**Two-chamber spin rinse dryer for 200 mm wafers**

**Who needs it**
Chip plants rinse and dry whole cassettes after wet cleaning. They want two spinning chambers, one above the other, in a through-wall machine. Each chamber runs on its own.

**What it must do**
- Hold one standard cassette per chamber: 25 wafers at 6.35 mm pitch; 203 mm long, 232 mm across the flanges, 124 mm across the feet; 2.7 kg full.
- Process at least 250 wafers an hour in total.
- Deliver wafers dry and free of static, touched only by their cassette. Nothing may rub in the wafers' space during a run.
- Keep the door shut while the load turns, even after one fault, and contain broken wafers.
- Keep a leak at full water flow away from mains parts.

**Fit and handling**
- Wall opening 620 × 2,200 mm; depth up to 1,100 mm without hoses and cord. Floor fixings may spread to 850 mm behind the wall.
- Chamber centres 750 to 1,600 mm above the floor.
- At most 350 kg, rolled in by hand; must not tip under a 500 N sideways pull at the top.
- Drives, piping and wiring are serviced from behind; other machines close off both sides.
- Two front openings, 245 × 76 mm, for the customer's control panels.

**Site connections**
- Each chamber, deionized water: 19.05 mm tube, 1.7 to 2.1 bar, at most 8 l/min.
- Each chamber, nitrogen: 12.7 mm tube, 2.1 to 2.4 bar, at most 220 l/min while drying.
- Each chamber: drain 57.2 mm, exhaust 38.1 mm.
- Whole machine: 208 V single phase, L6-30 socket, at most 24 A.

**Business**
- 60 machines a year, mid-priced: uptime counts for more than purchase price.
- Our shop fabricates and machines stainless equipment. Tooling money covers only a few simple moulds, and large sheets don't fit our tumbler.

---

**1. What the load asks for**

- 250 wafers an hour is 125 per chamber, or 12 minutes for each cassette.
- Spinning throws the water off. At 2,000 rpm (209 rad/s) a wafer's edge sees 209² × 0.1 m = 4,400 m/s², about 450 g. At 1,800 rpm, the limit until the frame's sway is measured, it is about 360 g.
- The wafers sit 5 mm below the spin axis. Above about 420 rpm (9.81 / 0.005 = 44² rad²/s²) the spin presses them into their slots harder than gravity can lift them out.
- That offset has a price: one missing wafer leaves 53 g × 5 mm = 265 g mm of unbalance. Part loads must therefore be made up with filler wafers, and a vibration switch stops a rough rotor.

**2. Chambers that lean back 10 degrees**

- With a level axis, nothing but friction keeps the cassette at the back of the rotor. A 10 degree fall pushes it onto its stops with 2.7 × 9.81 × sin 10° = 4.6 N, and water runs rearward to the drain.
- At 20 degrees the upper door centre would lie 306 mm behind the foot of the slope instead of 156 mm, which costs depth for a push that isn't needed.
- The door centres come to 874 and 1,447 mm above the floor.

**3. A motor in line with each rotor**

- A belt would shorten the head. The machine is 970 mm deep against 1,100 mm allowed, so the saved length buys nothing, and a belt wears and sheds dust.
- Each rotor bolts to a hub on the shaft of its own brushless motor: 3.6 N m × 209 rad/s = 750 W. Two 6206 bearings with non-rubbing seals carry it, and two rubber rings hold the motor.
- A lip seal on the 50 mm hub neck would rub at 5 m/s beside the wafers. Instead the neck runs with 0.3 mm radial clearance in a nitrogen-purged collar. A helical groove pumps water back, and a gutter with a weep hole catches what passes at rest.

**4. A rotor that holds the cassette, not the wafers**

- Two foot rails form a vee that centres the feet. Angles above leave 1.5 mm beside the flanges and 2 mm over them, because the plastic cassette grows when hot.
- Two PFA-sleeved bars stand 2.4 mm clear of the wafer edges and catch the wafers when the rotor turns over slowly.
- A 12 mm side rod alone pulls outward with 0.192 kg × 43,900 × 0.112 m = 940 N at 2,000 rpm. A hoop near mid-length supports rails, rods and bars.
- The rotor is 344 mm across in a 380 mm bowl. The fixed parts nearest to its rim, the ionizer posts, stay 11 mm away.
- The drive is dead while the door is open, so the motor can't hold the cassette upright. An air cylinder presses a roller into a heart-shaped cam instead, and only at standstill.

**5. A door that seals without being squeezed**

- A face gasket round 380 mm needs about 600 N even at 0.5 N/mm; one toggle clamp gives 270 N. An inflatable EPDM seal, 371 mm at rest, expands radially to the bore and doesn't push the door open.
- Its nitrogen comes through the upper hinge pin, so no hose flexes.
- The lock's solenoid takes its 24 V from the motor driver's standstill contact and its 0 V from the controller. One electrical fault can't release the bolt.
- A 25 mm polypropylene door with a 10 mm polycarbonate window and a 2 mm steel bowl enclose the wafers.

**6. Water, gas and heat within the site's limits**

- Eight water jets at 0.85 l/min make 6.8 l/min.
- Drying takes about 135 l/min of nitrogen through eight jets, 16 for the collar and 12 for the ionizer: 163 l/min. At the top of the pressure range it is about 185.
- Heating 135 l/min by 60 K takes about 165 W; a 500 W cartridge covers it with losses. Two 250 W blankets warm the bowl.
- Current per head: motor 4.5, gas heater 2.4, blankets 2.4, 24 V supply 0.4 = 9.7 A.

**7. Heads that leave by the back**

- With wall in front and neighbours beside, fixed chambers would need side doors that nobody could reach. Each head is a welded frame on PTFE-lined runners. Two bolts lock it, and stop screws end its travel at 400 mm.
- The cabinet frame is 30 × 3 mm square tube with diagonals. Estimated sway speeds are near 400, 490, 1,320, 1,460 and 2,090 rpm; the last is less than 5% above the top speed. The controller bars speeds under 600 and from 1,150 to 1,700 rpm, and also those above 1,800, 14% below 2,090, until that is measured. This costs freedom in recipes.
- Four casters of 200 kg carry the machine. On an uneven floor two opposite ones may take nearly all of it, 290 / 2 = 145 kg each, and the allowed 350 kg would put 175 on each. Casters for 150 kg would be overloaded by 25 kg. Levelling feet then take over.
- A 500 N pull at 1.95 m gives 975 N m; 290 kg on feet 205 mm from the middle resists only 583. Floor anchors supply the rest, about 420 N each on the lifting side, which bends their 6 mm feet to about 90 MPa at the bolt hole; 304 yields above 200. Until these hold, outriggers must reach 420 mm from the middle: 2,845 N × 0.42 m = 1,195 N m. At 840 mm across they don't pass the 620 mm opening, so the machine must be rolled in from behind the wall. Their section and their joint to the frame have to be worked out.

**8. Leaks**

- A pan lies under the upper head and a tray under the lower one, above the mains box.
- The pan drains into a gutter with a 22 mm outlet, which passes 8 l/min with 17 mm of water over it.
- The tray's 20 mm spout needs 26 mm of water for the same flow, and the tray is 29 mm deep inside; a 15 mm spout would need 81. Its hose is 26 mm thick, about the most that passes between the rear post's tie mount and the power box's lid. A wire spiral keeps the thin wall from kinking.

**Making, at 60 machines a year**

- Frame: 304 tube, sawn and welded. Holes for the rivet nuts are drilled first and vent the tubes during welding; the nuts are set afterwards.
- Sheet parts: laser-cut and folded. Small ones are tumbled; the edges of pan and gutter are broken with a brush.
- Bowl and rotor: 316L, cut, rolled or turned, welded and electropolished. The rotor is then balanced.
- Shaft: 17-4PH, turned, with ground seats.
- Panels, door and decks: routed polypropylene. Skin holes are 10 mm for M6 screws, so the sheet can grow.
- Manifolds: PVDF, milled and gun-drilled, which needs straight galleries.
- Tools: compression moulds for door seal, bowl seal and isolator, a forming tool for the drip tray, a former for the bent tubes, and cutting dies for the gaskets.
- Bought: motor kits, bearings, valves, heaters, sensors, locks, clamps, switchgear, casters and fasteners.

**Assembly**

1. Weld the frame with tracks, pan and gutter; fit casters and feet.
2. Install floor plate, tray, drivers, power box and bay shelf.
3. On the bench, build bowl, motor, rotor, valve deck and door into each head.
4. Slide the heads in from behind, lock them and set the stop screws.
5. Fit panels, connect the looms, then add skins, roof and clamps.
6. Level the machine and bolt it down.

**Check against the brief**

- Cassettes: met, one of 25 wafers per chamber, with 235 mm between the angles for its 232 mm flanges. Each chamber on its own: met, with its own breaker, 24 V supply, motor driver and controller.
- 250 wafers an hour: to be tested; about 300 expected if a cassette takes 10 minutes, whose rinsing, drying and loading times have to be worked out.
- Dry, uncharged wafers: to be tested. Touched only by the cassette: missed, because below about 420 rpm, at each start and stop, the wafers can drop onto the bars' PFA sleeves. Will the buyer allow that? Nothing rubbing: met at speed by the hub neck's clearance.
- Door shut after one fault: met by the circuit for an electrical fault; missed if the bolt itself breaks, because only the toggle clamp then holds the door. Each door must get a second lock and striker, whose place on the front plate, circuit and leads have to be worked out. Broken wafers contained: to be tested.
- Leaks: missed on the valve decks, where the water valve and the gas heater's mains terminals share one cover; a 30 mA trip cuts the supply. Each water valve and its joints must get a closed box of their own, with a drain hose for 8 l/min, because the deck's cable holes would let a leak down to the motor and the blankets' leads. How the box fits into the 72 mm between gas filter and pilot island, and where its hose runs, has to be worked out. Below the upper head met by calculation, 17 mm of water in a gutter 28 mm deep. Below the lower one not shown: 26 mm in a 29 mm tray leaves only 3 mm for splashes and for what tilt remains after levelling, so the tray must be made deeper.
- Wall opening: met, 555 mm over screw heads and clamp grip, 1,958 mm high. Depth: met, 970 mm. Floor fixings: met, 728 mm.
- Chamber heights: met, 874 and 1,447 mm.
- 350 kg: estimated at 290 kg, to be weighed.
- 500 N pull: met by calculation, once bolted down; missed before.
- Rear service: met for piping and wiring, as each head draws back 400 mm and comes right out once its two stop screws are removed; missed for the motor, whose rotor and hub must first come off through the door, and for the motor drivers, which come out at the front once the base panel is off. To let them out behind, the power box must come straight out backward on longer cables, with its mains gland moved off the floor plate; the cables' lengths and the gland's place have to be worked out. Will the buyer allow motor changes on a head drawn out onto a lift table?
- Front openings: met, two of 245 × 76 mm.
- Connections: met at the given sizes. The leak hoses of gutter and tray also need a floor drain, which the brief doesn't list. Will the buyer provide one? Water: met, about 7 l/min at 2.1 bar. Nitrogen: met, about 185 l/min at 2.4 bar.
- Current: met in steady running, 19.7 A with the control circuit. While both rotors speed up, the motors' peak of 9 N m would take about 33 A, so the drivers must be limited to 3.6 N m; to be tested.
- Tooling: met, three moulds, the tray's tool, a bending former and gasket dies.
- Cost: not costed; to be done before release.
- Uptime: not shown. At 5 cassettes an hour the door seal must last 43,800 cycles a year, to be tested; repair times have to be worked out.
- Known weak spots: filler wafers, barred speeds, sway speeds still to be measured, and a door seal to renew yearly.

**Next steps**

1. Work out and draw the outriggers, the second door locks, the water valves' boxes, the deeper tray and the power box's way out; the model that follows has none of them.
2. Ask the buyer all three questions.
3. Release it only with all these changes, once the tests named above are passed and the buyer has agreed to all three.

design.py (build123d, millimetres) builds the pieces and their assembly, and ends with product, the parts list, where each made piece names the folder of its shop programs. Its other words: bodies: what moves as one, the first standing still; joins: how the copies of a body hold; order: each copy with the way it comes from, and how far; show: about six seconds of the product at work; stands: false if it is held, hung or bolted down; mounted: what a wall, door or bench holds; yearly: how many are made in a year; spec: the ratings, loads, sizes and flows of such a product; harnesses: wires and cables with their ends, holds and runs, cut to length. Part 1 of 7:

FILE: design.py
"""Stacked dual spin rinse dryer for two cassettes of 200 mm wafers."""

import math

from build123d import *


# Cabinet
WIDTH = 540
DEPTH = 900
TILT = 10
SKIRT_Z = 100
KNEE_Z = 565
CHAMBER_PANEL = 570
CONTROL_PANEL = 265
PANEL_T = 12
SKIN_T, SKIN_HOLE, PLATE_HOLE = 6, 10, 7  # the wide holes let polypropylene grow under its washers
SEAM = 2.4
WASHER_T = 1.6
SIN, COS = math.sin(math.radians(TILT)), math.cos(math.radians(TILT))
MITRE = math.tan(math.radians(TILT / 2))
BROW_Y = 2 * CHAMBER_PANEL * SIN
BROW_Z = KNEE_Z + 2 * CHAMBER_PANEL * COS
HEIGHT = BROW_Z + CONTROL_PANEL
HEAD_UP = (314, 896)  # door centres, measured up the slope

# Frame of square tube
TUBE, TUBE_WALL, TUBE_R, WELD_VENT = 30, 3, 4, 3
POST_X = WIDTH / 2 - SKIN_T - TUBE / 2
POST_Y = PANEL_T + TUBE / 2
REAR_Y = DEPTH - TUBE / 2
CASTER_H, CASTER_PLATE_T = 104, 8
FRAME_Z = CASTER_H + CASTER_PLATE_T
FRAME_TOP = HEIGHT - SKIN_T
POST_KNEE_Z, POST_BROW_Z = KNEE_Z - POST_Y * MITRE, BROW_Z - POST_Y * MITRE
CROSS_LENGTH = 2 * POST_X - TUBE
LONG_RAIL, SHORT_RAIL = REAR_Y - POST_Y - TUBE, REAR_Y - POST_Y - TUBE - BROW_Y
LONG_RAIL_Y, SHORT_RAIL_Y = (REAR_Y + POST_Y) / 2, (REAR_Y + POST_Y + BROW_Y) / 2
LONG_RAIL_SIDE, LONG_RAIL_FACE = (-385, 0, 385), (-300, 300)
SHORT_RAIL_SIDE, SHORT_RAIL_FACE = (-270, 0, 270), (-200, 200)
MID_RAIL_SIDE = (190, 508, 826)
TRACK_Z = -320  # running face, from the door centre
TRACK, TRACK_T, TRACK_X, TRACK_NOSE, TRACK_END = 30, 3, 229, -25, DEPTH - 8
TRACK_LENGTH = [round(TRACK_END - up * SIN - TRACK_NOSE) for up in HEAD_UP]
FRONT_BEARER, BEARER_Y = 15, (710, REAR_Y)  # the front one is measured from the door centre
CLEAT_T, CLEAT_H, CLEAT_REACH, CLEAT_LEAD, CLEAT_PLAY = 8, 18, 16, (4, 2), 0.4
LIP, LIP_Y, LIP_PLAY, LIP_LEAD = (12, 8), (300, 670), 1, 45
LIP_X, TRAVEL_STOP_Y, HEAD_TRAVEL = TRACK_X - TRACK_T - LIP[0] / 2, 650, 400
SHELF_Z = [KNEE_Z + up * COS + TRACK_Z - TRACK_T - TUBE / 2 for up in HEAD_UP]
MID_RAIL_Y = (PANEL_T + TUBE + (SHELF_Z[1] - KNEE_Z) * SIN) / COS
BOTTOM_RAIL_Z, BAY_RAIL_Z, TOP_RAIL_Z = FRAME_Z + TUBE / 2, 1710, FRAME_TOP - TUBE / 2
TOP_CROSS_Z, SILL_CROSS_Z = 1910, 1696
BRACE_ANGLE, BRACE_Z = 30, (BOTTOM_RAIL_Z + SHELF_Z[0]) / 2
BRACE_LENGTH = CROSS_LENGTH / math.cos(math.radians(BRACE_ANGLE))
SIDE_BRACE_ANGLE, SIDE_BRACE_LENGTH = 40, 780  # it rises from the rear post to the rail above
CASTER_X, CASTER_INSET, CASTER_TRAIL, WHEEL_D = 182, 58, 30, 75
CASTER_HOLES = [(x, y) for x in (-22.5, 22.5) for y in (-35, 35)]
FOOT_X, FOOT_INSET, FOOT_HOLE = 205, 165, 13
CASTER_PLATE = [(12, -12), (12, 190), (-65, 190), (-105, 115), (-105, -12)]

# Floor anchors
ANCHOR_W, ANCHOR_T, ANCHOR_FOOT, ANCHOR_HOLE, ANCHOR_BOLTS = 40, 6, 100, 11, ((38, 0), (80, 0))
ANCHOR_ALONG = (-350, 350)  # from the middle of the rail
ANCHOR_H, ANCHOR_BEND_R, ANCHOR_LEVELLING, ANCHOR_SLEEVE_HOLE = 150, 1.5 * ANCHOR_T, 6, 12.2

# Front panels
BASE_SCREW_Z = (158, 515)
CHAMBER_SCREW_UP = ((40, 516), (623, 1097))
CONTROL_SCREW_Z = 1808
PANEL_CBORE, PANEL_CHAMFER = (11.5, 7.8), 0.8
BAY_OPENING, BAY_X, BAY_Z = (245, 76), -100, (1749, 1870)
POWER_BUTTON_X, POWER_BUTTON_Z = (104, 186), 1870
BUTTON_X, BUTTON_UP, BUTTON_WELL, BUTTON_HOLE, BUTTON_STROKE, BUTTON_BACK = 182.5, (-190, -239), 38, 22.5, 3, 44
ESTOP = (182, 1063)
GUARD_FLOOR = 2
BUTTON_GRIP, BUTTON_RELIEF = 6, 40  # a 22 mm button clamps 6 mm at most, so the panel is thinned from behind
HOOKS = ((226, 515), (247, 1047))
CHAMBER_LABEL, CONTROL_LABEL = (153, 602), (184, 1720)
CARDS = (((0, 161), (5, -193)), ((0, 165), (0, -198)))
TAG, TAG_X, TAG_UP = (98, 184), (0, -9), 6
VENTS, VENT_Y, VENT_LENGTH = ((-185, 80), (0, 160), (185, 80)), 480, 300

# Door; x and up run from the bowl's axis, depths from the face of the panel
DOOR_HALF, DOOR_TOP, DOOR_BOTTOM, DOOR_T, DOOR_GAP = 214, 200, -250, 25, 4
DOOR_CUT_TOP, DOOR_CUT_BOTTOM = (93, 84), (54, -100)
DOOR_SWING, DOOR_HEEL_R, DOOR_CORNER = 105.5, 12, 14
PIVOT_X, PIVOT_DEPTH = -DOOR_HALF + DOOR_T / 2, DOOR_T / 2
HINGE_W, HINGE_H, HINGE_GAP, HINGE_PIN, HINGE_END_PLAY = 36.5, 50, 3, 10, 2
HINGE_UP = (DOOR_BOTTOM + HINGE_H / 2, DOOR_TOP - HINGE_H / 2)
HINGE_SCREWS, HINGE_CBORE, HINGE_WASHER = ((14, -15), (14, 15)), (9.5, 8), (18, HINGE_PIN + 0.2)
PIN_LENGTH, PIN_SEAT, PIN_PRESS_D, PIN_RUNNING_D = 80, 40, HINGE_PIN - 0.08, HINGE_PIN + 0.1
SIGHT_D, SIGHT_BEVEL = 188, 6
WINDOW_D, WINDOW_T, WINDOW_LEAD, WINDOW_SEAT, WINDOW_LIP = 225, 10, 1.5, (225.4, 10.3), (212, 13)
WINDOW_RING, WINDOW_GROOVE = (224, 3), (2.3, 3.8)  # round the window's rim; height and width of its room
DOOR_CIRCLE, DOOR_CBORE = 332, (8.5, 7)
HANDLE_LENGTH, HANDLE_OUT, HANDLE_LIP, HANDLE_T, HANDLE_REBATE = 136, 25, 17, 2, 4
HANDLE_SCREW_UP, HANDLE_TAP = (-45, 45), 18
PLUG_D, PLUG_T, PLUG_DEPTH, PLUG_HUB_D, PLUG_BEVEL, PLUG_TAP, PLUG_POCKET_D = 372, 37, 19, 280, (12, 8), 10.5, 373
SEAL_D, SEAL_W, SEAL_WALL, SEAL_SHOULDER_R, SEAL_FOLD, SEAL_BASE_D, SEAL_RING_BORE = 371, 14, 1.5, 2, (361, 1.5, 2.5), 355, PLUG_HUB_D + 0.3
SEAL_BEAD_D, SEAL_BEAD, BEAD_GROOVE = 350, 3, (4.6, 2.4)  # outside diameter and side of the square beads; width and depth of their grooves
SEAL_CLAMP_T, SEAL_SCREW_COUNT, SEAL_CBORE = 10, 16, (12.5, 3.5)
SEAL_DEPTH = PLUG_DEPTH + SEAL_CLAMP_T
SEAL_FEED_R, SEAL_FEED_ANGLE = 152, 150
FEED_RING, FEED_PIN_END, FEED_PIN_LENGTH, FEED_RING_AT = (7.5, 1.5), 7, 73, 67
FEED_PIN_BORE, FEED_PIN_PORT, FEED_PIN_LEAD, FEED_GROOVE = (5, 67), 2.5, (1.2, 0.4), (7.7, 2)
RING_LEAD, RING_LEAD_ANGLE = 2.5, 18  # the door's lead-in for the feed pin's O-ring, to ISO 3601-2
GAS_WAY_D, GAS_PORT_D, GAS_PLUG_LENGTH, PORT_INSERT = 6, 3, 8, (6, 5, 8)
PLUG_FEED_D, PLUG_FEED_SEAT, NIPPLE_TAP = 4, (10.7, 1.15), 8
NIPPLE_LENGTH = 14
LOCK_AT, LOCK_BODY, LOCK_LENGTH, LOCK_MOUTH, LOCK_SCREWS = (200, 78), (-12, 12, -12, 34), 54, 16, ((-6, 28), (6, 28))
LATCH, LATCH_AT, LATCH_STROKE = (10, 14, 4), (3, 3), 5  # the lock's bolt; its place above the striker's axis and behind the plate
STRIKER_D, STRIKER_NECK_D, STRIKER_HEAD, STRIKER_PLAY, STRIKER_THREAD, STRIKER_TAP = 10, 5, 5, 1, 14, 19
DOOR_REST, DOOR_REST_D = (204, -86), 12  # the clamp presses the door onto it

# Toggle clamp: pivots as (along the panel, out of the panel)
CLAMP_X, CLAMP_UP, CLAMP_REACH, CLAMP_SWING = 229, (-81, -92), 25, 160
CLAMP_SHEET, CLAMP_SQUEEZE = 1.5, 0.3
ARM_PIVOT, LEVER_PIVOT, KNUCKLE, LINK_PIVOT = (0, 12), (6, 23.5), (15.5, 11.2), (21, 5)
CLAMP_PANEL_HOLES, CLAMP_POST_HOLES = ([(x, y) for y in (-10.5, 10.5)] for x in (1, 17))  # the outer screws take the door's load into the post
CLAMP_NUTS = [(CLAMP_X - POST_X + x, door + up + y - POST_Y * MITRE) for door, up in zip(HEAD_UP, CLAMP_UP) for x, y in CLAMP_POST_HOLES]

# Bowl
BOWL_D, BOWL_WALL, BOWL_LENGTH, BOWL_BACK_T = 380, 2, 300, 5
BOWL_R = BOWL_D / 2 + BOWL_WALL
PLATE_DEPTH, PLATE_T, PLATE_HALF, PLATE_BOTTOM, PLATE_TOP, PLATE_CUT = 27, 6, 224, -262, 212, 112
BOWL_END = PLATE_DEPTH + BOWL_LENGTH
APRON_SCREWS = [(x, -235) for x in (-130, -55, 55, 130)]
RINSE_ANGLE, DRY_ANGLE = 30, -30  # clockwise from the top
PAD_W, PAD_T, PAD_R = 40, 13.5, 189
GASKET, GASKET_GROOVE, GASKET_OFFSET = 2, (3, 1.6), 3  # a square cord, its groove, and its middle's distance from the ports
PAD_CORNER, PAD_PORT, PAD_TAP = 5, 13, 9
MANIFOLD_LENGTH, MANIFOLD_H, MANIFOLD_DEPTH, IONIZER_LENGTH = 230, 28, 180, 120
MANIFOLD_R = PAD_R + PAD_T
BOWL_PADS = ((RINSE_ANGLE, MANIFOLD_LENGTH), (DRY_ANGLE, MANIFOLD_LENGTH), (0, IONIZER_LENGTH))
NOZZLES = [(0, 22 * (i - 3.5)) for i in range(8)]
RINSE_ORIFICE, DRY_ORIFICE, PURGE_ORIFICE = 1.1, 0.9, 0.8  # a head takes 6.8 l/min of water, and of nitrogen 135 to dry and 16 to purge
EMITTERS, EMITTER_POST, EMITTER_WELL, EMITTER_ORIFICE, IONIZER_PORT_X = [(0, -25), (0, 25)], (12, PAD_T + 6), (6, 12), 0.5, 12
MANIFOLD_SCREWS = [(x, y) for x in (-14.5, 14.5) for y in (-99, -33, 33, 99)]
IONIZER_SCREWS = [(x, y) for x in (-14.5, 14.5) for y in (-48, 48)]
CHECK_VALVE_AT, CHECK_VALVE_BODY = 88, (14, 24)
TROUGH_W, TROUGH_FLOOR, TROUGH_DEPTH = 74, -226, 48
DRAIN_SLOT, DRAIN_SLOT_PITCH, DRAIN_ROWS = (34, 16), 52, ((-6.5, 74), (0, 100), (6.5, 74))
DRAIN_SLOTS = [(180 + angle, first + i * DRAIN_SLOT_PITCH) for angle, first in DRAIN_ROWS for i in range(5)]
DRAIN_PORT, DRAIN_PORT_UP, DRAIN_PORT_DEPTH, DRAIN_CORNER = (44, 26), -211, 22, 6
DRAIN_SCREWS = [(x, up) for x in (-46, 46) for up in (-196, -230)]
DRAIN_D, DRAIN_BORE, DRAIN_FALL = 57.2, 54, 2  # 2-1/4 inch drain tube
DRAIN_BOX_DEPTH = BOWL_END + BOWL_BACK_T
DRAIN_UP, DRAIN_SEAT, DRAIN_FLANGE_T, DRAIN_HALF, DRAIN_LENGTH = -206, 59.5, 14, 37, 425
DRAIN_SOCKET, DRAIN_CHAMBER = 15, 42
EXHAUST_D, EXHAUST_BORE, EXHAUST_LEG, EXHAUST_MITRE, EXHAUST_FOOT = 38.1, 31.7, 60, 45, 19  # 1-1/2 inch exhaust tube; its foot is measured from the drain's axis
EXHAUST_AT = DRAIN_LENGTH - EXHAUST_LEG
DRAIN_HANGER, HANGER_T, HANGER_HEEL_R, HANGER_SCREWS = (-48, 48, -37, 66), 12, 25, ((-38.5, 54), (38.5, 54))  # from the pipe's axis
WEIR_T, WEIR_CREST, WEIR_WEEP = 3, -8, 7  # the crest is measured from the pipe's axis
PROBE_UP, PROBE_AT, PROBE_BODY, PROBE_TAP = -216, 37.5, (20, 45), 25
LEVEL_UP, LEVEL_AT, LEVEL_BODY, LEVEL_PRISM = -190, 50, (14, 16), (8, 26)  # above the water that runs over the weir, below the rotor
BLANKET_DEPTH, BLANKET_LENGTH, BLANKET_ARC = 70, 200, 70
BOWL_LUG_ANGLE, BOWL_LUG_R, BOWL_LUG_HALF = 135, 208, [(20, -30), (20, -8), (13, 13)]
DRAIN_TAB = (-56, 56, -244, -150)  # the part of the bowl's back that carries the drain box

# Head frame; y and z run level from the door centre
SIDE_X, SIDE_T, WEB_T = 200, 5, 6
RUNNER, RUNNER_Y, RUNNER_RELIEF, GLIDE_T = (25, 8), (-10, 698), 9, 1
SIDE_Z = TRACK_Z + GLIDE_T + RUNNER[1]
SIDE_EDGE = [(295, -105), (40, -200), (25, -262)]  # the edge that falls from the deck to the apron
SIDE_WINDOWS = ([(60, -287), (130, -287), (130, -195), (68, -219)], [(155, -287), (215, -287), (238, -155), (155, -186)],
                [(320, -287), (440, -287), (466, -140), (346, -140)], [(505, -287), (632, -287), (632, -140), (531, -140)],
                [(350, -105), (485, -105), (485, 55), (415, 55)], [(515, -105), (632, -105), (632, 55), (515, 55)])
LIGHTENING_R = 14
APRON_EDGE, APRON_SLOT, APRON_SLOT_W = [(SIDE_X, -266), (155, -266), (145, -220), (45, -220), (40, -236)], ((30, -275), (120, -275)), 28
SADDLE_TOP, SADDLE_PLAY, SADDLE_NOTCH, SADDLE_HOLE_AT, SADDLE_HOLE = -100, 2, 90, (150, -210), 55
CRADLE_EDGE, CRADLE_THROAT, CRADLE_WINDOW_X, CRADLE_WINDOW_TOP, CRADLE_SILL = [(SIDE_X, -60), (125, 18)], 168, (100, 166), -80, 28
LOCK_BOLT = (212.5, 685)
WELD_NUT = (8, 14, 6.5)  # DIN 929 M8
SADDLE_DEPTH, CRADLE_DEPTH = 290, (340, 510)
CRADLE_ARCH = ((62, -160), (40, -150))  # half width and top
CRADLE_TIES = (((183, -140), 90), ((130, -62), 0))  # place and direction of a sensor's cable
EAR_X, LUG_D, LUG_LENGTH, LUG_SPIGOT = 105, 24, 11, (14, 5)
VIBRATION_AT, VIBRATION_BODY = (155, -55), (22, 45)
DRIVE_GUARD_T, DRIVE_GUARD_Z, DRIVE_GUARD_LIP = 1.5, (-244, 76), 28
GUARD_SLOT, GUARD_SLOT_PITCH, GUARD_SLOTS = (90, 6), (110, 25), (3, 9)
DRIVE_GUARD_SCREWS = ((16, -220), (16, 45))  # from the rear edge, and height

# Drive
BEARING = (30, 62, 16)  # 6206-2RZ, whose seals don't rub
BEARING_SPLIT, BEARING_FLOAT = 40.2, 0.4  # the rear outer ring stands clear of its shoulder
COLLAR_DEPTH, COLLAR_NOSE, COLLAR_T, COLLAR_FLAT = 322, 14, 12, 65
BELL_DEPTH = COLLAR_DEPTH + COLLAR_NOSE + COLLAR_T
BELL_NOSE_D, BELL_NOSE, BELL_FLANGE, BEARING_INSET = 116, 30, 10, 3
MOTOR_D, STATOR_D, HOUSING_LENGTH = 146, 120, 120
STATOR_SHRINK, MAGNET_PRESS, ISOLATOR_SQUEEZE = 0.18, 0.06, 0.8  # on the diameter; all carry the motor's torque, also when it is hot
HOUSING_DEPTH = BELL_DEPTH + BELL_NOSE + BELL_FLANGE
MOTOR_END = HOUSING_DEPTH + HOUSING_LENGTH + BELL_NOSE + BELL_FLANGE
STATOR_LENGTH, STATOR_BORE, END_TURNS, MAGNET_LENGTH, MAGNET_BORE = 90, 70, (112, 8), 70, 36
MOTOR_GLAND_R, MOTOR_GLAND_AT, GLAND_SPOT_FACE = MOTOR_D / 2 - 2, HOUSING_LENGTH - 11, 18
MOTOR_MIDDLE = HOUSING_DEPTH + HOUSING_LENGTH / 2
BELL_CIRCLE, BELL_TAP, CAP_CIRCLE, CAP_TAP, M5_CBORE = 133, 16, 104, 14, (9.5, 5.5)
EAR_T = 12
EAR_INSET = (BELL_NOSE - EAR_T) / 2
SHAFT_DEPTH, SHAFT_END, SHAFT_END_D, SHAFT_TAP, SHAFT_CHAMFER = 317, 579, 25, 22, 0.8
BEARING_DEPTH = (BELL_DEPTH + BEARING_INSET, MOTOR_END - BEARING_INSET - BEARING[2] + BEARING_FLOAT)
BEARING_END = BEARING_DEPTH[1] + BEARING[2]
KEY, KEY_DEPTH, KEY_FLOOR, KEYWAY_TOP = (8, 7, 18), (333, 568), 8.5, 15.8  # DIN 6885
KEY_CENTRES, KEY_PRESS, KEYWAY_W = [(0, side * (KEY[2] - KEY[0]) / 2) for side in (-1, 1)], 0.03, KEY[0] + 0.06
HUB_DEPTH, HUB_PILOT_D, HUB_PILOT, HUB_NECK_D, PUMP_LEAD = 306, 44, 6, 50, 4
GUIDE_PIN, GUIDE_PINS = (10, 30), ((0, 36), (0, -32))  # unevenly set, so that the rotor goes on one way only
GUIDE_PRESS_D, GUIDE_HOLE_D = GUIDE_PIN[0] - 0.02, GUIDE_PIN[0] + 0.1
END_WASHER_D, END_WASHER_T, SPACER_D = 34, 4, 38
SHAFT_HOLE_D, COLLAR_NOSE_D, COLLAR_D, SPIGOT_PLAY = 80, 68, 132, 0.02
DISC_DEPTH, DISC_T, DISC_D, DISC_TEETH, DISC_GAP = 559, 3, 70, 12, (5, 8)
FLANGE_D, EAR_TIP, EAR_ROOT = 156, EAR_X + 20, (52, 56)
CAM_R, CAM_ARM, CAM_T, CAM_HUB, CAM_NOTCH_R = 29.5, 4.5, 8, 5, 8.1  # the roller's force turns the rotor on this arm at least
CAM_HOLES = ((18, 30.5, (-90,)), (16, 29, (-128, -52)), (12, 27, (-162, -18)))  # diameter, radius, angles
COUNTERWEIGHT_D, COUNTERWEIGHT_T, COUNTERWEIGHT_CORNER, DISC_BORE = 70, 3, 2, SHAFT_END_D + 0.2
CAM_DEPTH = DISC_DEPTH + DISC_T + COUNTERWEIGHT_T
ROLLER_D, ROLLER_PIN, ROLLER_W, ROLLER_SPLIT, ROLLER_SPACER = 16, 5, 5, 8.4, (8, 5.1, 2)  # 625-2Z
ROLLER_UP, POSITIONER_STROKE, CYLINDER_STROKE = 52, 23, 25  # the roller seats before the piston does
ROLLER_DEPTH = CAM_DEPTH + CAM_HUB + CAM_T / 2
CYLINDER_UP, CYLINDER_SIZE, CYLINDER_LENGTH, CYLINDER_PORT, CLEVIS_TOP = 79, 40, 52, 45, 23
CYLINDER_BORE, CYLINDER_NOSE, PISTON_T = 32, 9, 10
CYLINDER_SCREWS = [(x, y) for x in (-15, 15) for y in (20, 44)]
SENSOR_UP, SENSOR_SCREWS = -DISC_D / 2 - 1, ((-8, -13), (8, -13))
SENSOR_LEAD_UP, LEAD_NOTCH = SENSOR_UP - 14, 10
CAM_COVER, CAM_COVER_UP, CAM_COVER_SCREWS, CLEVIS_WAY = (104, 142, 46), 7, ((42, 64), (-42, -50)), (16, 29)
PILLAR, PILLAR_TAP = (7, 45), 10  # across flats, length

# Rotor and cassette
ROTOR_D, ROTOR_CIRCLE = 344, 68
RING_DEPTH, RING_T, ROTOR_PLATE_T = 76, 8, 10
ROTOR_PLATE_DEPTH, ROTOR_WEB = HUB_DEPTH - ROTOR_PLATE_T, 6
RAIL_LENGTH = ROTOR_PLATE_DEPTH - RING_DEPTH - RING_T
RAIL, RAIL_T, RAIL_PLAY, RAIL_RAMP = 25, 4, (1.5, 2), (2, 10)  # play beside and above the cassette, which grows 0.8 and 1.8 at 80 C
FOOT_RAIL, SEAT_ANGLE, SIDE_ROD_D, SIDE_ROD_PLAY, SIDE_ROD_LEAD = (16, 12), 40, 12, 1, 1.5
MOUTH_RELIEF, MOUTH_CHAMFER, MOUTH_CORNER = 0.5, 2.5, 3
WAFER_D, WAFER_T, WAFER_DROP = 200, 0.725, 5
SLOTS, SLOT_PITCH, SLOT_FIRST, SLOT_W = 25, 6.35, 25.4, 1.7  # wafer slots 200
CASSETTE_LENGTH = 2 * SLOT_FIRST + (SLOTS - 1) * SLOT_PITCH
CASSETTE_TOP, CASSETTE_FOOT, CASSETTE_WALL_X = (116, 98), (62, -114), 105
STOP_LENGTH, STOPS = 11, ((-97, -WAFER_DROP), (97, -WAFER_DROP))
CASSETTE_DEPTH = ROTOR_PLATE_DEPTH - STOP_LENGTH - CASSETTE_LENGTH
CASSETTE_TRAVEL = 300
TOP_CORNER = (CASSETTE_TOP[0] + RAIL_PLAY[0], CASSETTE_TOP[1] - WAFER_DROP + RAIL_PLAY[1])
FOOT_CORNER = (CASSETTE_FOOT[0], CASSETTE_FOOT[1] - WAFER_DROP)
SIDE_RODS = [(side * (CASSETTE_WALL_X + SIDE_ROD_PLAY + SIDE_ROD_D / 2), -WAFER_DROP) for side in (-1, 1)]
BAR_D, BAR_TAP, BARS, SLEEVE_PLAY = 10, 14, ((-35, 98), (35, 98)), 0.4
HOOP_T, HOOP_BORE, HOOP_FINGER = 6, 284, 24
HOOP_DEPTH = MANIFOLD_DEPTH - HOOP_T / 2  # between two nozzles
RING_BALANCE, PLATE_BALANCE = (138, 32), (-120, 50)  # place and diameter of the holes that balance a full cassette

# Valve deck
LINE_Z, LINE_H = 122, 25
DECK_Z, DECK_T, DECK_Y = LINE_Z - LINE_H, 12, (392, 662)
DECK_SCREW_Y, DECK_TAP = (420, 527, 634), 19
BULKHEAD_T, BULKHEAD_SCREW_X, BULKHEAD_HOLE, BULKHEAD_TOP, CARTRIDGE_WAY = 3, (-130, -40, 10, 170), 24.5, 42, 34
COVER_T, COVER_Z, COVER_LAP, COVER_TAB, COVER_SCREWS = 1.5, 216, 21, 42, ((-180, 32), (24, 32), (180, 32))
MAIN_TUBE, PURGE_TUBE, PILOT_TUBE, TUBE_BEND_R = (12.7, 9.5), (6.35, 4), (4, 2.5), 38  # 1/2 inch, 1/4 inch and 4 mm PFA
G38, M10_FINE, M12_FINE, M20_FINE = (16.66, 1.337), (10, 1), (12, 1.5), (20, 1.5)
PORT_RING, PORT_RING_SEAT = 1.5, (2, 1.15)  # cord of the O-ring under each hexagon; width and depth of its recess
G38_CORE, PORT_DEPTH, GALLERY_D = 15.3, 14, 12
FITTING_SEAT, SOCKET, VALVE_SEAT = 12, 14, 31
MANIFOLD_AXIS_R = MANIFOLD_R + MANIFOLD_H / 2
WATER_X = MANIFOLD_AXIS_R * math.sin(math.radians(RINSE_ANGLE))
HEATER_X, GAS_X, DRY_X, PURGE_X, ISLAND_X, WIRING_X = -WATER_X, 48, -5, (-70, -42), 168, -165
HEADER_X, HEADER_Y, HEADER_SIZE, HEADER_GALLERY = -5, 412, (160, 36, 40), 150
HEADER_FACE = HEADER_Y + HEADER_SIZE[1] / 2
GALLERY_Y = -4
BLEED_X, SWITCH_X, REGULATOR_X, PILOT_FEED_X, HEATER_SWITCH_X = -58, -24, 14, 46, 6
SWITCH_BODY, REGULATOR_BODY, THERMOSTAT_BODY, VALVE_TOP, HEXAGON_H = (28, 42), (30, 40), (15, 12), 68, 6
VALVE_Y, RINSE_VALVE_Y, FILTER_Y, FILTER_SEAT = 512, 464, 522, 41
HEATER_NOSE_Y, HEATER_HEAD_Y, HEATER_BLOCK, HEATER_NOSE, HEATER_TUBE = 455, 610, 40, 20, (25, 22)
CARTRIDGE, HEATER_PLENUM = (12.7, 155), (20, 6)
CORE_ROOT_D, CORE_LEAD, CORE_GROOVE, CORE_GROWTH = 15, 8, 6, 1
FIN_TRIM_D, FIN_TRIM_W, FIN_TRIM_DEPTH, FIN_TRIM_ARC = CORE_ROOT_D - 0.2, 6, 1.5, 28
ISLAND_Y, ISLAND_SIZE, SOLENOID_PITCH = 505, (50, 150), 22
ISLAND_OUTLET_X, ISLAND_SUPPLY_X, ISLAND_SOCKET_Y, PUSH_IN = -17, (-12, 12), 82, 14
SEAL_SWITCH_BODY, SEAL_SWITCH_PORT, SEAL_SWITCH_LEAD = (14, 30), (21, 26), 12  # reach and height of its port; height of its lead
ION_SUPPLY_Y, STRIP_Y, DECK_BOX, ION_SUPPLY_H, STRIP_H, STRIP_ROW = 450, 560, (46, 96), 40, 30, 12
HEAD_SOCKETS = {"Heater": -172, "Motor": -45, "Hall": 0, "Control": 165}
SOCKET_BACK, PLUG_END, CARTRIDGE_CAP = 16, 55, (20, 16)
GALLERY_LINE, HEADER_TOP, HEATER_TOP = HEADER_Y + GALLERY_Y, DECK_Z + HEADER_SIZE[2], LINE_Z + HEATER_BLOCK / 2
SWITCH_H = HEXAGON_H + SWITCH_BODY[1]
CARTRIDGE_Y = HEATER_HEAD_Y + HEATER_BLOCK / 2 + HEXAGON_H + CARTRIDGE_CAP[1] / 2
DECK_WAYS = [((165, 618), 26), ((-22, 622), 22), ((-146, 625), 22), *[((x, 582), 14) for x in PURGE_X], ((130, 596), 12)]
DECK_TIES = {"rear": ((78, 644), 0), "heater": ((-66, 644), 0), "middle": ((24, 580), 90), "front": ((24, 478), 90),
             "right": ((80, 444), 0), "left": ((-24, 444), 0), "strip": ((-128, 555), 90), "fork": ((-128, 505), 90),
             "ionizer": ((-56, 464), 0), "motor": ((-18, 560), 90), "island": ((131, 545), 90), "purge": ((-26, 482), 100)}  # place and direction of the bundle
TIE_HOLE, TIE_SPAN = 6.5, (14, 30)  # a cable tie passes through two holes
INLET_STUB, INLET_SEAT, FOOT_TAP, TOP_TAP, BARREL_SEAT = 38, 19, 11, 8, (HEATER_TUBE[0] + 0.1, 3)
UNIT_HOLES = {"valve": ((0, -13), (0, 13)), "block": ((-12, 0), (12, 0)), "header": ((-45, -8), (45, -8)),
              "island": ((0, -60), (0, 60)), "box": ((0, -35), (0, 35))}

# Electrics
FLOOR_T, FLOOR_Y = 5, (50, 840)
FLOOR_Z = FRAME_Z + TUBE + FLOOR_T
AIR_SLOT_X, AIR_SLOT_Y, AIR_SLOT_W = (-180, -160, -20, 0, 20, 160, 180), (-330, -180), 8  # beside the drivers
FLOOR_LANE, FLOOR_TIE_Y = 217, (570, 710, 820)
POWER_BOX, POWER_BOX_Y, BOX_T, LID_T, LID_H = (400, 320, 130), 730, 2, 1.5, 20
LID_SCREW_DROP = 11
BOX_VENT, BOX_VENT_AT, BOX_VENT_PITCH, BOX_VENTS = (60, 4), (20, 60), 14, 12
POWER_BOX_FEET = [(x, y) for x in (-160, 160) for y in (30, 90)]
DIN_LENGTH, DIN_H, DIN_UP, DIN_SCREW_X = 390, 7.5, (-58, 66), (-187, 187)
WIRE_ENTRY, TERMINAL_PITCH, MAINS_PITCH, TERMINAL_SIZE = 32, 6.2, 8.2, (50, 48)
WIRE_Z = BOX_T + DIN_H + WIRE_ENTRY
# Switchgear: width, height, depth and clamps a side; then its places on the upper rail, from the left as seen from behind
SWITCHGEAR = {"Main switch": ((35, 70, 68, 2), [-162]), "Contactor": ((45, 80, 85, 6), [-121]), "Control breaker": ((17.5, 85, 68, 2), [-89.5]),
              "Safety relay": ((45, 85, 105, 8), [-58]), "Head breaker": ((35, 85, 68, 2), [-17.5, 20]),
              "Power supply": ((22.5, 90, 90, 2), [52, 78]), "Heater relay": ((17.5, 90, 100, 2), [101, 120, 139, 158])}
# Terminal groups: ways; then their places on the lower rail, each over the gland of its cable
TERMINALS = {"Safety": (8, [-157]), "Control": (6, [-108, -68]), "Mains": (3, [-32]), "Feed": (9, [11, 71]), "Heater": (5, [122, 154])}
GLAND_UP = -134
POWER_GLANDS = [(x, GLAND_UP) for name, (_, places) in TERMINALS.items() if name != "Mains" for x in places]
MAIN_SWITCH_AT, SWITCH_FACE, SWITCH_HOLE = (*SWITCHGEAR["Main switch"][1], DIN_UP[1]), 120, 38
MAINS_GLAND_AT = (*TERMINALS["Mains"][1], WIRE_Z)
DUCT, DUCT_WALL, DUCT_LENGTH, DUCT_UP, DUCT_SCREW_X = (25, 60), 1.5, 340, (-6, 142), (-140, 140)
DUCT_PITCH, DUCT_SLOT, DUCT_BREAKOUTS = 10, 5, (-80, -30, 30, 80)
STUD, WELD_STUD, RING_GAP = (5, 16), (5, 10), 1
BOX_STUD, BOND_STUD, FRAME_EARTH_Z = (-184, -26), (130, 60), 380
SIDE_TIES = {"brace": (322, -95), "front": (412, 72), "rear": (548, 72)}
SIDE_STUD, BULKHEAD_STUD, HEATER_EARTH = (590, 70), (-140, 19), (-14, 0)
DRIVERS, DRIVER, DRIVER_HOLES = ((100, 200), (-100, 200)), (70, 165, 150), ((0, -92), (0, 92))
DRIVER_PORTS = {"feed": (-8, 25), "motor": (-8, 55), "hall": (-8, 90), "command": (-8, 125)}
FEED_TIES = (((0, 580), (45, 490), (90, 400)), ((-76, 580), (-92, 490), (-108, 400)))
CROSSING_TIES = {-1: ((-30, 465), 150), 1: ((125, 500), 30)}  # place and direction of the cables that cross to the left and to the right loom
BAY_SHELF_T, BAY_SHELF_Y = FLOOR_T, (335, 865)
BAY_FLOOR_T, BAY_FLOOR_H, BAY_FLOOR_LAP, BAY_WAY, BAY_WAY_D = 1.5, 25, 5, (175, 285), 12
SHELF_LANE, SHELF_TIE_Y, SHELF_FRONT_TIE = -55, (410, 500, 590, 720, 850), ((0, 352), -30)
POST_MOUNT_Z, POST_MOUNT, SADDLE_STUD, PLATE_MOUNT = range(310, 1700, 138), (22, 16, 9), 12, (19, 19, 5)
LOOM_SADDLES = {1: len(POST_MOUNT_Z), -1: 9}  # on the right and on the left post
PLATE_MOUNTS = ((210, -110), (210, 10))
CONTROLLER, CONTROLLER_AT = (170, 220, 60), ((140, 455), (140, 740))
CONTROLLER_FEET = ((0, -90), (0, 90))
BOARD, BOARD_R, BOARD_X, BOARD_LIFT = (150, 160, 1.6), 3, -7, 10
BOARD_LAMPS = {"power": (31, 66), "run": (-46, 48)}
LIGHT_PIPE, LIGHT_PIPE_LENS = (3, 48), (4.2, 1.3)
LAMP_HOLES = [((BOARD_X + x, y), LIGHT_PIPE[0] - 0.1) for x, y in BOARD_LAMPS.values()]
BOARD_HOLES = [(-64, -73), (-52, 73), (68, -73), (68, 73), (-54, -4)]
BOARD_SOCKETS = {"head": (-36, 57), "driver": (16, 35), "supply": (52, 28), "panel": (72, 22)}  # place along the board's edge, and width of its window in the case
D_SUB_X = 9.1 - BOARD[0] / 2
D_SUB_LOCKS = [(D_SUB_X, BOARD_SOCKETS[name][0] + side * span / 2) for name, span in (("head", 47.1), ("driver", 25)) for side in (-1, 1)]  # IEC 60807-3
TRAY, TRAY_T, TRAY_RIM, TRAY_CORNER, TRAY_FILLET, TRAY_DRAFT = (524, 810, 32), 3, (30, 12), 25, 10, 5
TRAY_OUTLET, TRAY_SPOUT, TRAY_HOSE, TRAY_HOSE_Z = (200, 110), (23, 20, 28), (26, 23), 335
PAN, PAN_T, PAN_LAP, DRIP_SILL, DRIP_SILL_Y = (392, 792, 16), 1.5, 10, 93, 110
PAN_GUTTER, GUTTER_OUTLET, GUTTER_SPOUT = (470, 70, 30), (219, 18), (25, 22, 30)
MAINS_PLUG, MAINS_PLUG_AT, CORD_D, CORD_LENGTH = (48, 90), (-90, 1030), 12, 2500
HANK_X, HANK_TURN, HANK_TAIL = -70, 1050, 740

# Pins of the controller's sockets, from pin 1; a line is named by its net and, behind a stroke, by what it serves; two may share a pin
VALVE_LINES = ["+24V/valves", "SEAL", "RINSE", "DRY", "MANIFOLD_PURGE", "LOW_PURGE", "POSITIONER"]
PROBE_LINES = ["CELL_DRIVE", "CELL", "WATER_TEMP", "GND/probe"]
BOWL_LINES = ["DOOR", "UNLOCK", "START", "STOP", "STOPPED", "RUN_LAMP", "SPEED", "STEADY", "DRAINED"]
HEAD_LINES = ["+24V/valves +24V/ionizer", *VALVE_LINES[1:], "+24V/pressure +24V/bowl", "IONIZER", "PRESSURE", *BOWL_LINES, "GND/bowl GND/heater", *PROBE_LINES, "GAS_TEMP"]
DRIVER_LINES = ["DEMAND", "GND", "DOOR", "ENABLE", "+24V", "READY", "STOPPED"]
SUPPLY_LINES = ["24V_IN", "GND", "DOOR/gas", "GAS_HEAT", "DOOR/bowl", "BOWL_HEAT"]

# Fasteners: head diameter, head height, key size
SOCKET_HEAD = {3: (5.5, 3, 2.5), 4: (7, 4, 3), 5: (8.5, 5, 4), 6: (10, 6, 5), 8: (13, 8, 6)}
BUTTON_HEAD = {3: (5.7, 1.65, 2), 4: (7.6, 2.2, 2.5), 5: (9.5, 2.75, 3), 6: (10.5, 3.3, 4)}
HEXAGON_HEAD = {8: (13, 5.3), 10: (16, 6.4)}
CLEAR = {3: 3.4, 4: 4.5, 5: 5.5, 6: 6.6, 8: 9}
CLINCH_NUT = {4: (7.9, 5.4), 5: (8.7, 6.4)}  # body and hole
RIVET_NUT, RIVET_NUT_HEAD = {4: (6, 11, 5.5), 5: (7, 13, 5.5), 6: (9, 15, 6)}, 0.5  # hole, length, and depth at which the thread starts
WEDGE_WASHER = {5: (9, 2.2), 8: (13.5, 2)}  # DIN 25201 pairs
SMALL_WASHER, WIDE_WASHER = (11, WASHER_T), (18, WASHER_T)  # ISO 10673 M6
DOOR_WASHER, SEAL_WASHER = (8, 0.8), (12, 1)  # ISO 10673 M4
EDGE_BREAK = 0.5
DEBURR = 0.3  # on the cut edges of sheet that a hand meets
SIDES = (-1, 1)

# Plain tubes and rings: outside, inside, length
LINK_Y, INLET_Y, BARREL_Y = HEADER_FACE + FITTING_SEAT, DECK_Y[1] + BULKHEAD_T - INLET_SEAT, HEATER_NOSE_Y + HEATER_NOSE / 2 - BARREL_SEAT[1]
HEADER_LINK, PURGE_LINK = ((*tube, VALVE_Y - VALVE_SEAT - LINK_Y) for tube in (MAIN_TUBE, PURGE_TUBE))
WATER_LINK, GAS_LINK = (*MAIN_TUBE, INLET_Y - RINSE_VALVE_Y - VALVE_SEAT), (*MAIN_TUBE, INLET_Y - FILTER_Y - FILTER_SEAT)
BARREL = (*HEATER_TUBE, HEATER_HEAD_Y - HEATER_BLOCK / 2 + BARREL_SEAT[1] - BARREL_Y)
HEATER_CORE = (HEATER_TUBE[1] - 0.3, CARTRIDGE[0] + 0.1, (BARREL[2] - CORE_GROWTH) / 2)
LAGGING_T, LAGGING_LENGTH, LAGGING_ARC = 4, 115, 178
DRAIN_PIPE, BAR_SLEEVE = (DRAIN_D, DRAIN_BORE, DRAIN_LENGTH), (12.7, BAR_D + 0.3, RAIL_LENGTH - 2 * SLEEVE_PLAY)
SPACER = (SPACER_D, SHAFT_END_D + 0.1, DISC_DEPTH - BEARING_END)
END_WASHER, ANCHOR_SLEEVE = (END_WASHER_D, CLEAR[8], END_WASHER_T), (12, CLEAR[8], TUBE - TUBE_WALL)


# Sketches and features that many pieces share

def face_at(origin, normal, x_dir=None):
    """A plane that looks along normal. Its x runs along X, or along Y on faces that look along X."""
    return Plane(origin, x_dir or ((0, 1, 0) if normal[0] else (1, 0, 0)), normal)


def outline(points, radius=0, plane=Plane.XY):
    with BuildSketch(plane) as sketch:
        area = sum(a[0] * b[1] - b[0] * a[1] for a, b in zip(points, points[1:] + points[:1]))
        Polygon(*(points if area > 0 else points[::-1]), align=None)
        if radius:
            fillet(sketch.vertices(), radius)
    return sketch.sketch


def corners(x0, x1, y0, y1):
    return [(x0, y0), (x1, y0), (x1, y1), (x0, y1)]


def centred(width, height, x=0, y=0):
    return corners(x - width / 2, x + width / 2, y - height / 2, y + height / 2)


def symmetric(half):
    return half + [(-x, y) for x, y in reversed(half)]


def polar(radius, angle):
    return radius * math.cos(math.radians(angle)), radius * math.sin(math.radians(angle))


def bolt_circle(diameter, count=4):
    return [polar(diameter / 2, (i + 0.5) * 360 / count) for i in range(count)]


def tie_holes(place, direction, span):
    """Two holes on either side of a bundle that runs in the given direction."""
    return [(place[0] + x, place[1] + y) for x, y in (polar(side * span / 2, direction + 90) for side in SIDES)]


def level(depth, up):
    """Level y and z of a point that is given along and across the bowl's axis."""
    return depth * COS + up * SIN, up * COS - depth * SIN


def half_section(points):
    """The section of a turned piece, as (radius, depth below its face)."""
    return outline([(r, -depth) for r, depth in points], plane=Plane.XZ)


def hexagon(across_flats, plane=Plane.XY):
    with BuildSketch(plane) as sketch:
        RegularPolygon(across_flats / 2, 6, major_radius=False)
    return sketch.sketch


def discs(spots, diameter, plane=Plane.XY):
    with BuildSketch(plane) as sketch:
        with Locations(*spots):
            Circle(diameter / 2)
    return sketch.sketch


def strap(start, end, width, plane=Plane.XY):
    with BuildSketch(plane) as sketch:
        SlotCenterPoint((Vector(start) + Vector(end)) / 2, end, width)
    return sketch.sketch


def drill(spots, diameter, depth, plane=Plane.XY):
    extrude(discs(spots, diameter, plane), -depth, mode=Mode.SUBTRACT)


def bore(diameter, depth, plane=Plane.XY):
    drill([(0, 0)], diameter, depth, plane)


def pointed_bore(diameter, depth, plane=Plane.XY):
    """A hole that ends in the cone of a 118 degree drill."""
    section = half_section([(0, 0), (diameter / 2, 0), (diameter / 2, depth), (0, depth + 0.3 * diameter)])
    revolve(plane * section, Axis(plane.origin, plane.z_dir), mode=Mode.SUBTRACT)


def boss(diameter, height, plane=Plane.XY):
    extrude(discs([(0, 0)], diameter, plane), height)


def keyway(length, plane=Plane.XY):
    extrude(outline(corners(-KEYWAY_W / 2, KEYWAY_W / 2, 0, KEYWAY_TOP), plane=plane), -length, mode=Mode.SUBTRACT)


def helical_turn(radius, lead, width, depth):
    """One turn of a right-hand square groove, rising from Z0."""
    with BuildPart() as turn:
        with BuildLine():
            Helix(lead, lead, radius)
        sweep(outline(centred(2 * depth, width, radius), plane=Plane.XZ), is_frenet=True)
    return turn.part


def make_sleeve(outside, inside, length):
    with BuildPart() as sleeve:
        boss(outside, -length)
        bore(inside, length)
    return sleeve.part


def square_tube(length, foot=0, top=0):
    """Frame tube along Z, its ends mitred toward +Y by the given angles."""
    with BuildPart() as tube:
        with BuildSketch(Plane.XY.offset(-TUBE)):
            RectangleRounded(TUBE, TUBE, TUBE_R)
            RectangleRounded(TUBE - 2 * TUBE_WALL, TUBE - 2 * TUBE_WALL, TUBE_R - TUBE_WALL, mode=Mode.SUBTRACT)
        extrude(amount=length + 2 * TUBE)
        split(bisect_by=Plane(Rot(-foot, 0, 0)), keep=Keep.TOP)
        split(bisect_by=Plane(Pos(0, 0, length) * Rot(-top, 0, 0)), keep=Keep.BOTTOM)
    return tube.part


def tube_face(normal, z):
    return face_at(Vector(normal) * TUBE / 2 + (0, 0, z), normal)


def rivet_nut_section(d, length):
    """The outside of a countersunk rivet nut, and so of its hole."""
    radius = RIVET_NUT[d][0] / 2
    return half_section([(0, 0), (radius + RIVET_NUT_HEAD, 0), (radius, RIVET_NUT_HEAD), (radius, length), (0, length)])


def rivet_nut_holes(normal, places, d=6, across=0):
    for z in places:
        face = Plane(tube_face(normal, z).location * Pos(across, 0))
        revolve(face * rivet_nut_section(d, TUBE_WALL), Axis(face.origin, face.z_dir), mode=Mode.SUBTRACT)


def channel(width, height, t, plane):
    """A sheet bent to a U with an inside radius of one thickness."""
    with BuildSketch(plane) as sketch:
        with Locations((0, height)):
            RectangleRounded(width, 2 * height, 2 * t)
            RectangleRounded(width - 2 * t, 2 * (height - t), t, mode=Mode.SUBTRACT)
            Rectangle(width, height, align=(Align.CENTER, Align.MIN), mode=Mode.SUBTRACT)
    return sketch.sketch


def folded_pan(width, length, height, t):
    """A sheet with four flanges folded up and a relief at each corner."""
    with BuildPart() as pan:
        extrude(outline(centred(width - 4 * t, length - 4 * t)), t)
        for plane, span, run in ((Plane.XZ, width, length), (Plane.YZ, length, width)):
            extrude(channel(span, height, t, plane), run / 2 - 2 * t, both=True)
            for side in SIDES:
                wall = centred(t, height - 3 * t, side * (span - t) / 2, (height + 3 * t) / 2)
                extrude(outline(wall, plane=plane), run / 2 - t - 0.3, both=True)
    return pan.part


# Frame

def make_knee_post():
    with BuildPart() as post:
        add(square_tube(POST_KNEE_Z - FRAME_Z, top=TILT / 2))
        rivet_nut_holes((0, -1, 0), [z - FRAME_Z for z in BASE_SCREW_Z])
    return post.part


def make_slope_post():
    with BuildPart() as post:
        add(square_tube(2 * CHAMBER_PANEL, -TILT / 2, -TILT / 2))
        rivet_nut_holes((0, -1, 0), [up - POST_Y * MITRE for pair in CHAMBER_SCREW_UP for up in pair])
        for x, z in CLAMP_NUTS:
            rivet_nut_holes((0, -1, 0), [z], 4, x)
    return post.part


def make_brow_post():
    with BuildPart() as post:
        add(square_tube(FRAME_TOP - POST_BROW_Z, foot=TILT / 2))
        rivet_nut_holes((0, -1, 0), [CONTROL_SCREW_Z - POST_BROW_Z])
    return post.part


def make_rear_post():
    with BuildPart() as post:
        add(square_tube(FRAME_TOP - FRAME_Z))
        rivet_nut_holes((0, 1, 0), [z - FRAME_Z for z in POST_MOUNT_Z], 5)
    return post.part


def make_cross_tube():
    with BuildPart() as tube:
        add(square_tube(CROSS_LENGTH))
        bore(WELD_VENT, TUBE_WALL, tube_face((0, 1, 0), CROSS_LENGTH / 2))
    return tube.part


def make_front_brace():
    """Stiffens the base against sideways sway."""
    with BuildPart() as brace:
        add(square_tube(BRACE_LENGTH, -BRACE_ANGLE, -BRACE_ANGLE))
        bore(WELD_VENT, TUBE_WALL, tube_face((0, -1, 0), BRACE_LENGTH / 2))
    return brace.part


def make_side_brace():
    """With the two cross tubes of the bay, four of them keep the cabinet's resonances away from the drying speeds."""
    with BuildPart() as brace:
        add(square_tube(SIDE_BRACE_LENGTH, SIDE_BRACE_ANGLE, SIDE_BRACE_ANGLE - 90))
        bore(WELD_VENT, TUBE_WALL, tube_face((0, 1, 0), SIDE_BRACE_LENGTH / 2))
    return brace.part


def make_side_rail(length, side_holes, face_holes):
    with BuildPart() as rail:
        with Locations((0, 0, -length / 2)):
            add(square_tube(length))
        rivet_nut_holes((1, 0, 0), side_holes)
        rivet_nut_holes((0, -1, 0), face_holes)
    return rail.part

def make_long_rail():
    with BuildPart() as rail:
        add(make_side_rail(LONG_RAIL, LONG_RAIL_SIDE, LONG_RAIL_FACE))
        for diameter, depth in ((CLEAR[8], TUBE), (ANCHOR_SLEEVE_HOLE, TUBE_WALL)):
            drill([(0, z) for z in ANCHOR_ALONG], diameter, depth, Plane.YZ.offset(TUBE / 2))
    return rail.part


def make_mid_rail():
    with BuildPart() as rail:
        add(square_tube(DEPTH - TUBE - MID_RAIL_Y, foot=TILT))
        for side in SIDES:
            rivet_nut_holes((side, 0, 0), [y - MID_RAIL_Y for y in MID_RAIL_SIDE])
    return rail.part


def make_track(side, head):
    with BuildPart() as track:
        angle = [(0, 0), (TRACK, 0), (TRACK, TRACK_T), (TRACK_T, TRACK_T), (TRACK_T, TRACK), (0, TRACK)]
        extrude(outline([(-side * x, z - TRACK_T) for x, z in angle], plane=Plane.XZ), -TRACK_LENGTH[head])
        drill([(side * (LOCK_BOLT[0] - TRACK_X), LOCK_BOLT[1] - TRACK_NOSE)], CLEAR[8], TRACK_T)
    return track.part


def make_cleat():
    """Stops the head's runner and holds its nose down."""
    heel, lip = RUNNER_Y[0] - TRACK_NOSE - 3, GLIDE_T + RUNNER[1] + CLEAT_PLAY
    with BuildPart() as cleat:
        hook = [(-heel, 0), (0, 0), (0, lip), (CLEAT_REACH - CLEAT_LEAD[0], lip), (CLEAT_REACH, lip + CLEAT_LEAD[1]), (CLEAT_REACH, CLEAT_H), (-heel, CLEAT_H)]
        extrude(outline(hook), CLEAT_T / 2, both=True)
    return cleat.part


def make_track_lip():
    """Keeps a head level while it is drawn out; its screw is the stop for the runner."""
    width, height = LIP
    lead = height * math.tan(math.radians(LIP_LEAD))
    with BuildPart() as lip:
        extrude(outline([(LIP_Y[0] + lead, -height), (LIP_Y[1] - lead, -height), (LIP_Y[1], 0), (LIP_Y[0], 0)], plane=Plane.YZ), width / 2, both=True)
        drill([(0, TRAVEL_STOP_Y)], 6, height)
    return lip.part


def make_caster_plate():
    """Lies under a corner of the frame; its origin is on the post's axis."""
    with BuildPart() as plate:
        extrude(outline(CASTER_PLATE, 5), CASTER_PLATE_T / 2, both=True)
        top = Plane.XY.offset(CASTER_PLATE_T / 2)
        drill([(CASTER_X - POST_X + x, CASTER_INSET + y) for x, y in CASTER_HOLES], 8, CASTER_PLATE_T, top)
        drill([(FOOT_X - POST_X, FOOT_INSET)], FOOT_HOLE, CASTER_PLATE_T, top)
    return plate.part


def make_caster_fork():
    axle = (-CASTER_TRAIL, WHEEL_D / 2 - CASTER_H)
    with BuildPart() as fork:
        extrude(outline(centred(65, 90), 8), -3)
        drill(CASTER_HOLES, CLEAR[8], 3)
        boss(60, -22)
        for start in (-25, 22):
            cheek = [(16, -16), (16, -36), (axle[0] + 6, axle[1] - 13), (axle[0] - 14, axle[1] - 6), (-16, -16)]
            extrude(outline(cheek, 4, Plane.YZ.offset(start)), 3)
        extrude(discs([axle], 10, Plane.YZ), 28, both=True)
    return fork.part


def make_caster_wheel():
    with BuildPart() as wheel:
        Cylinder(WHEEL_D / 2, 40)
        fillet(wheel.edges().filter_by(GeomType.CIRCLE), 7)
        Cylinder(11, 43.6)
        Hole(5.05)
    return wheel.part


def make_levelling_foot():
    with BuildPart() as foot:
        revolve(outline([(0, 0), (25, 0), (25, 6), (10, 16), (6, 16), (6, 135), (0, 135)], plane=Plane.XZ))
        extrude(hexagon(14, Plane.XY.offset(16)), 9)
    return foot.part


def make_floor_anchor():
    """Its slot leaves room for levelling."""
    t = ANCHOR_T
    with BuildPart() as anchor:
        with BuildSketch(Plane.XZ) as section:
            Polygon((0, 0), (ANCHOR_FOOT, 0), (ANCHOR_FOOT, t), (t, t), (t, ANCHOR_H), (0, ANCHOR_H), align=None)
            fillet(section.vertices().sort_by_distance((t, t, 0))[0], ANCHOR_BEND_R)
            fillet(section.vertices().sort_by_distance((0, 0, 0))[0], ANCHOR_BEND_R + t)
        extrude(amount=ANCHOR_W / 2, both=True)
        fillet(anchor.edges().filter_by(Axis.Z).group_by(Axis.X)[-1] + anchor.edges().filter_by(Axis.X).group_by(Axis.Z)[-1], t / 2)
        drill(ANCHOR_BOLTS, ANCHOR_HOLE, -t)
        extrude(strap(*[(0, BOTTOM_RAIL_Z + side * ANCHOR_LEVELLING) for side in SIDES], CLEAR[8], Plane.YZ), t, mode=Mode.SUBTRACT)
    return anchor.part


# Skin

def panel_screw_holes(heights):
    spots = [(side * POST_X, up) for side in SIDES for up in heights]
    drill(spots, CLEAR[6], PANEL_T)
    drill(spots, *PANEL_CBORE)


ESTOP_RELIEF = [(ESTOP[0], ESTOP[1] - HEAD_UP[1])], PANEL_T + GUARD_FLOOR - BUTTON_GRIP
POWER_RELIEF = [(x, POWER_BUTTON_Z - BROW_Z) for x in POWER_BUTTON_X], PANEL_T - BUTTON_GRIP


def button_holes(spots, relief):
    drill(spots, BUTTON_HOLE, PANEL_T)
    drill(spots, BUTTON_RELIEF, -relief, Plane.XY.offset(-PANEL_T))


def make_base_panel():
    with BuildPart() as panel:
        extrude(outline(corners(-WIDTH / 2, WIDTH / 2, 0, KNEE_Z - SKIRT_Z - SEAM / 2)), -PANEL_T)
        chamfer(panel.edges().group_by(Axis.Z)[-1], PANEL_CHAMFER)
        panel_screw_holes([z - SKIRT_Z for z in BASE_SCREW_Z])
    return panel.part
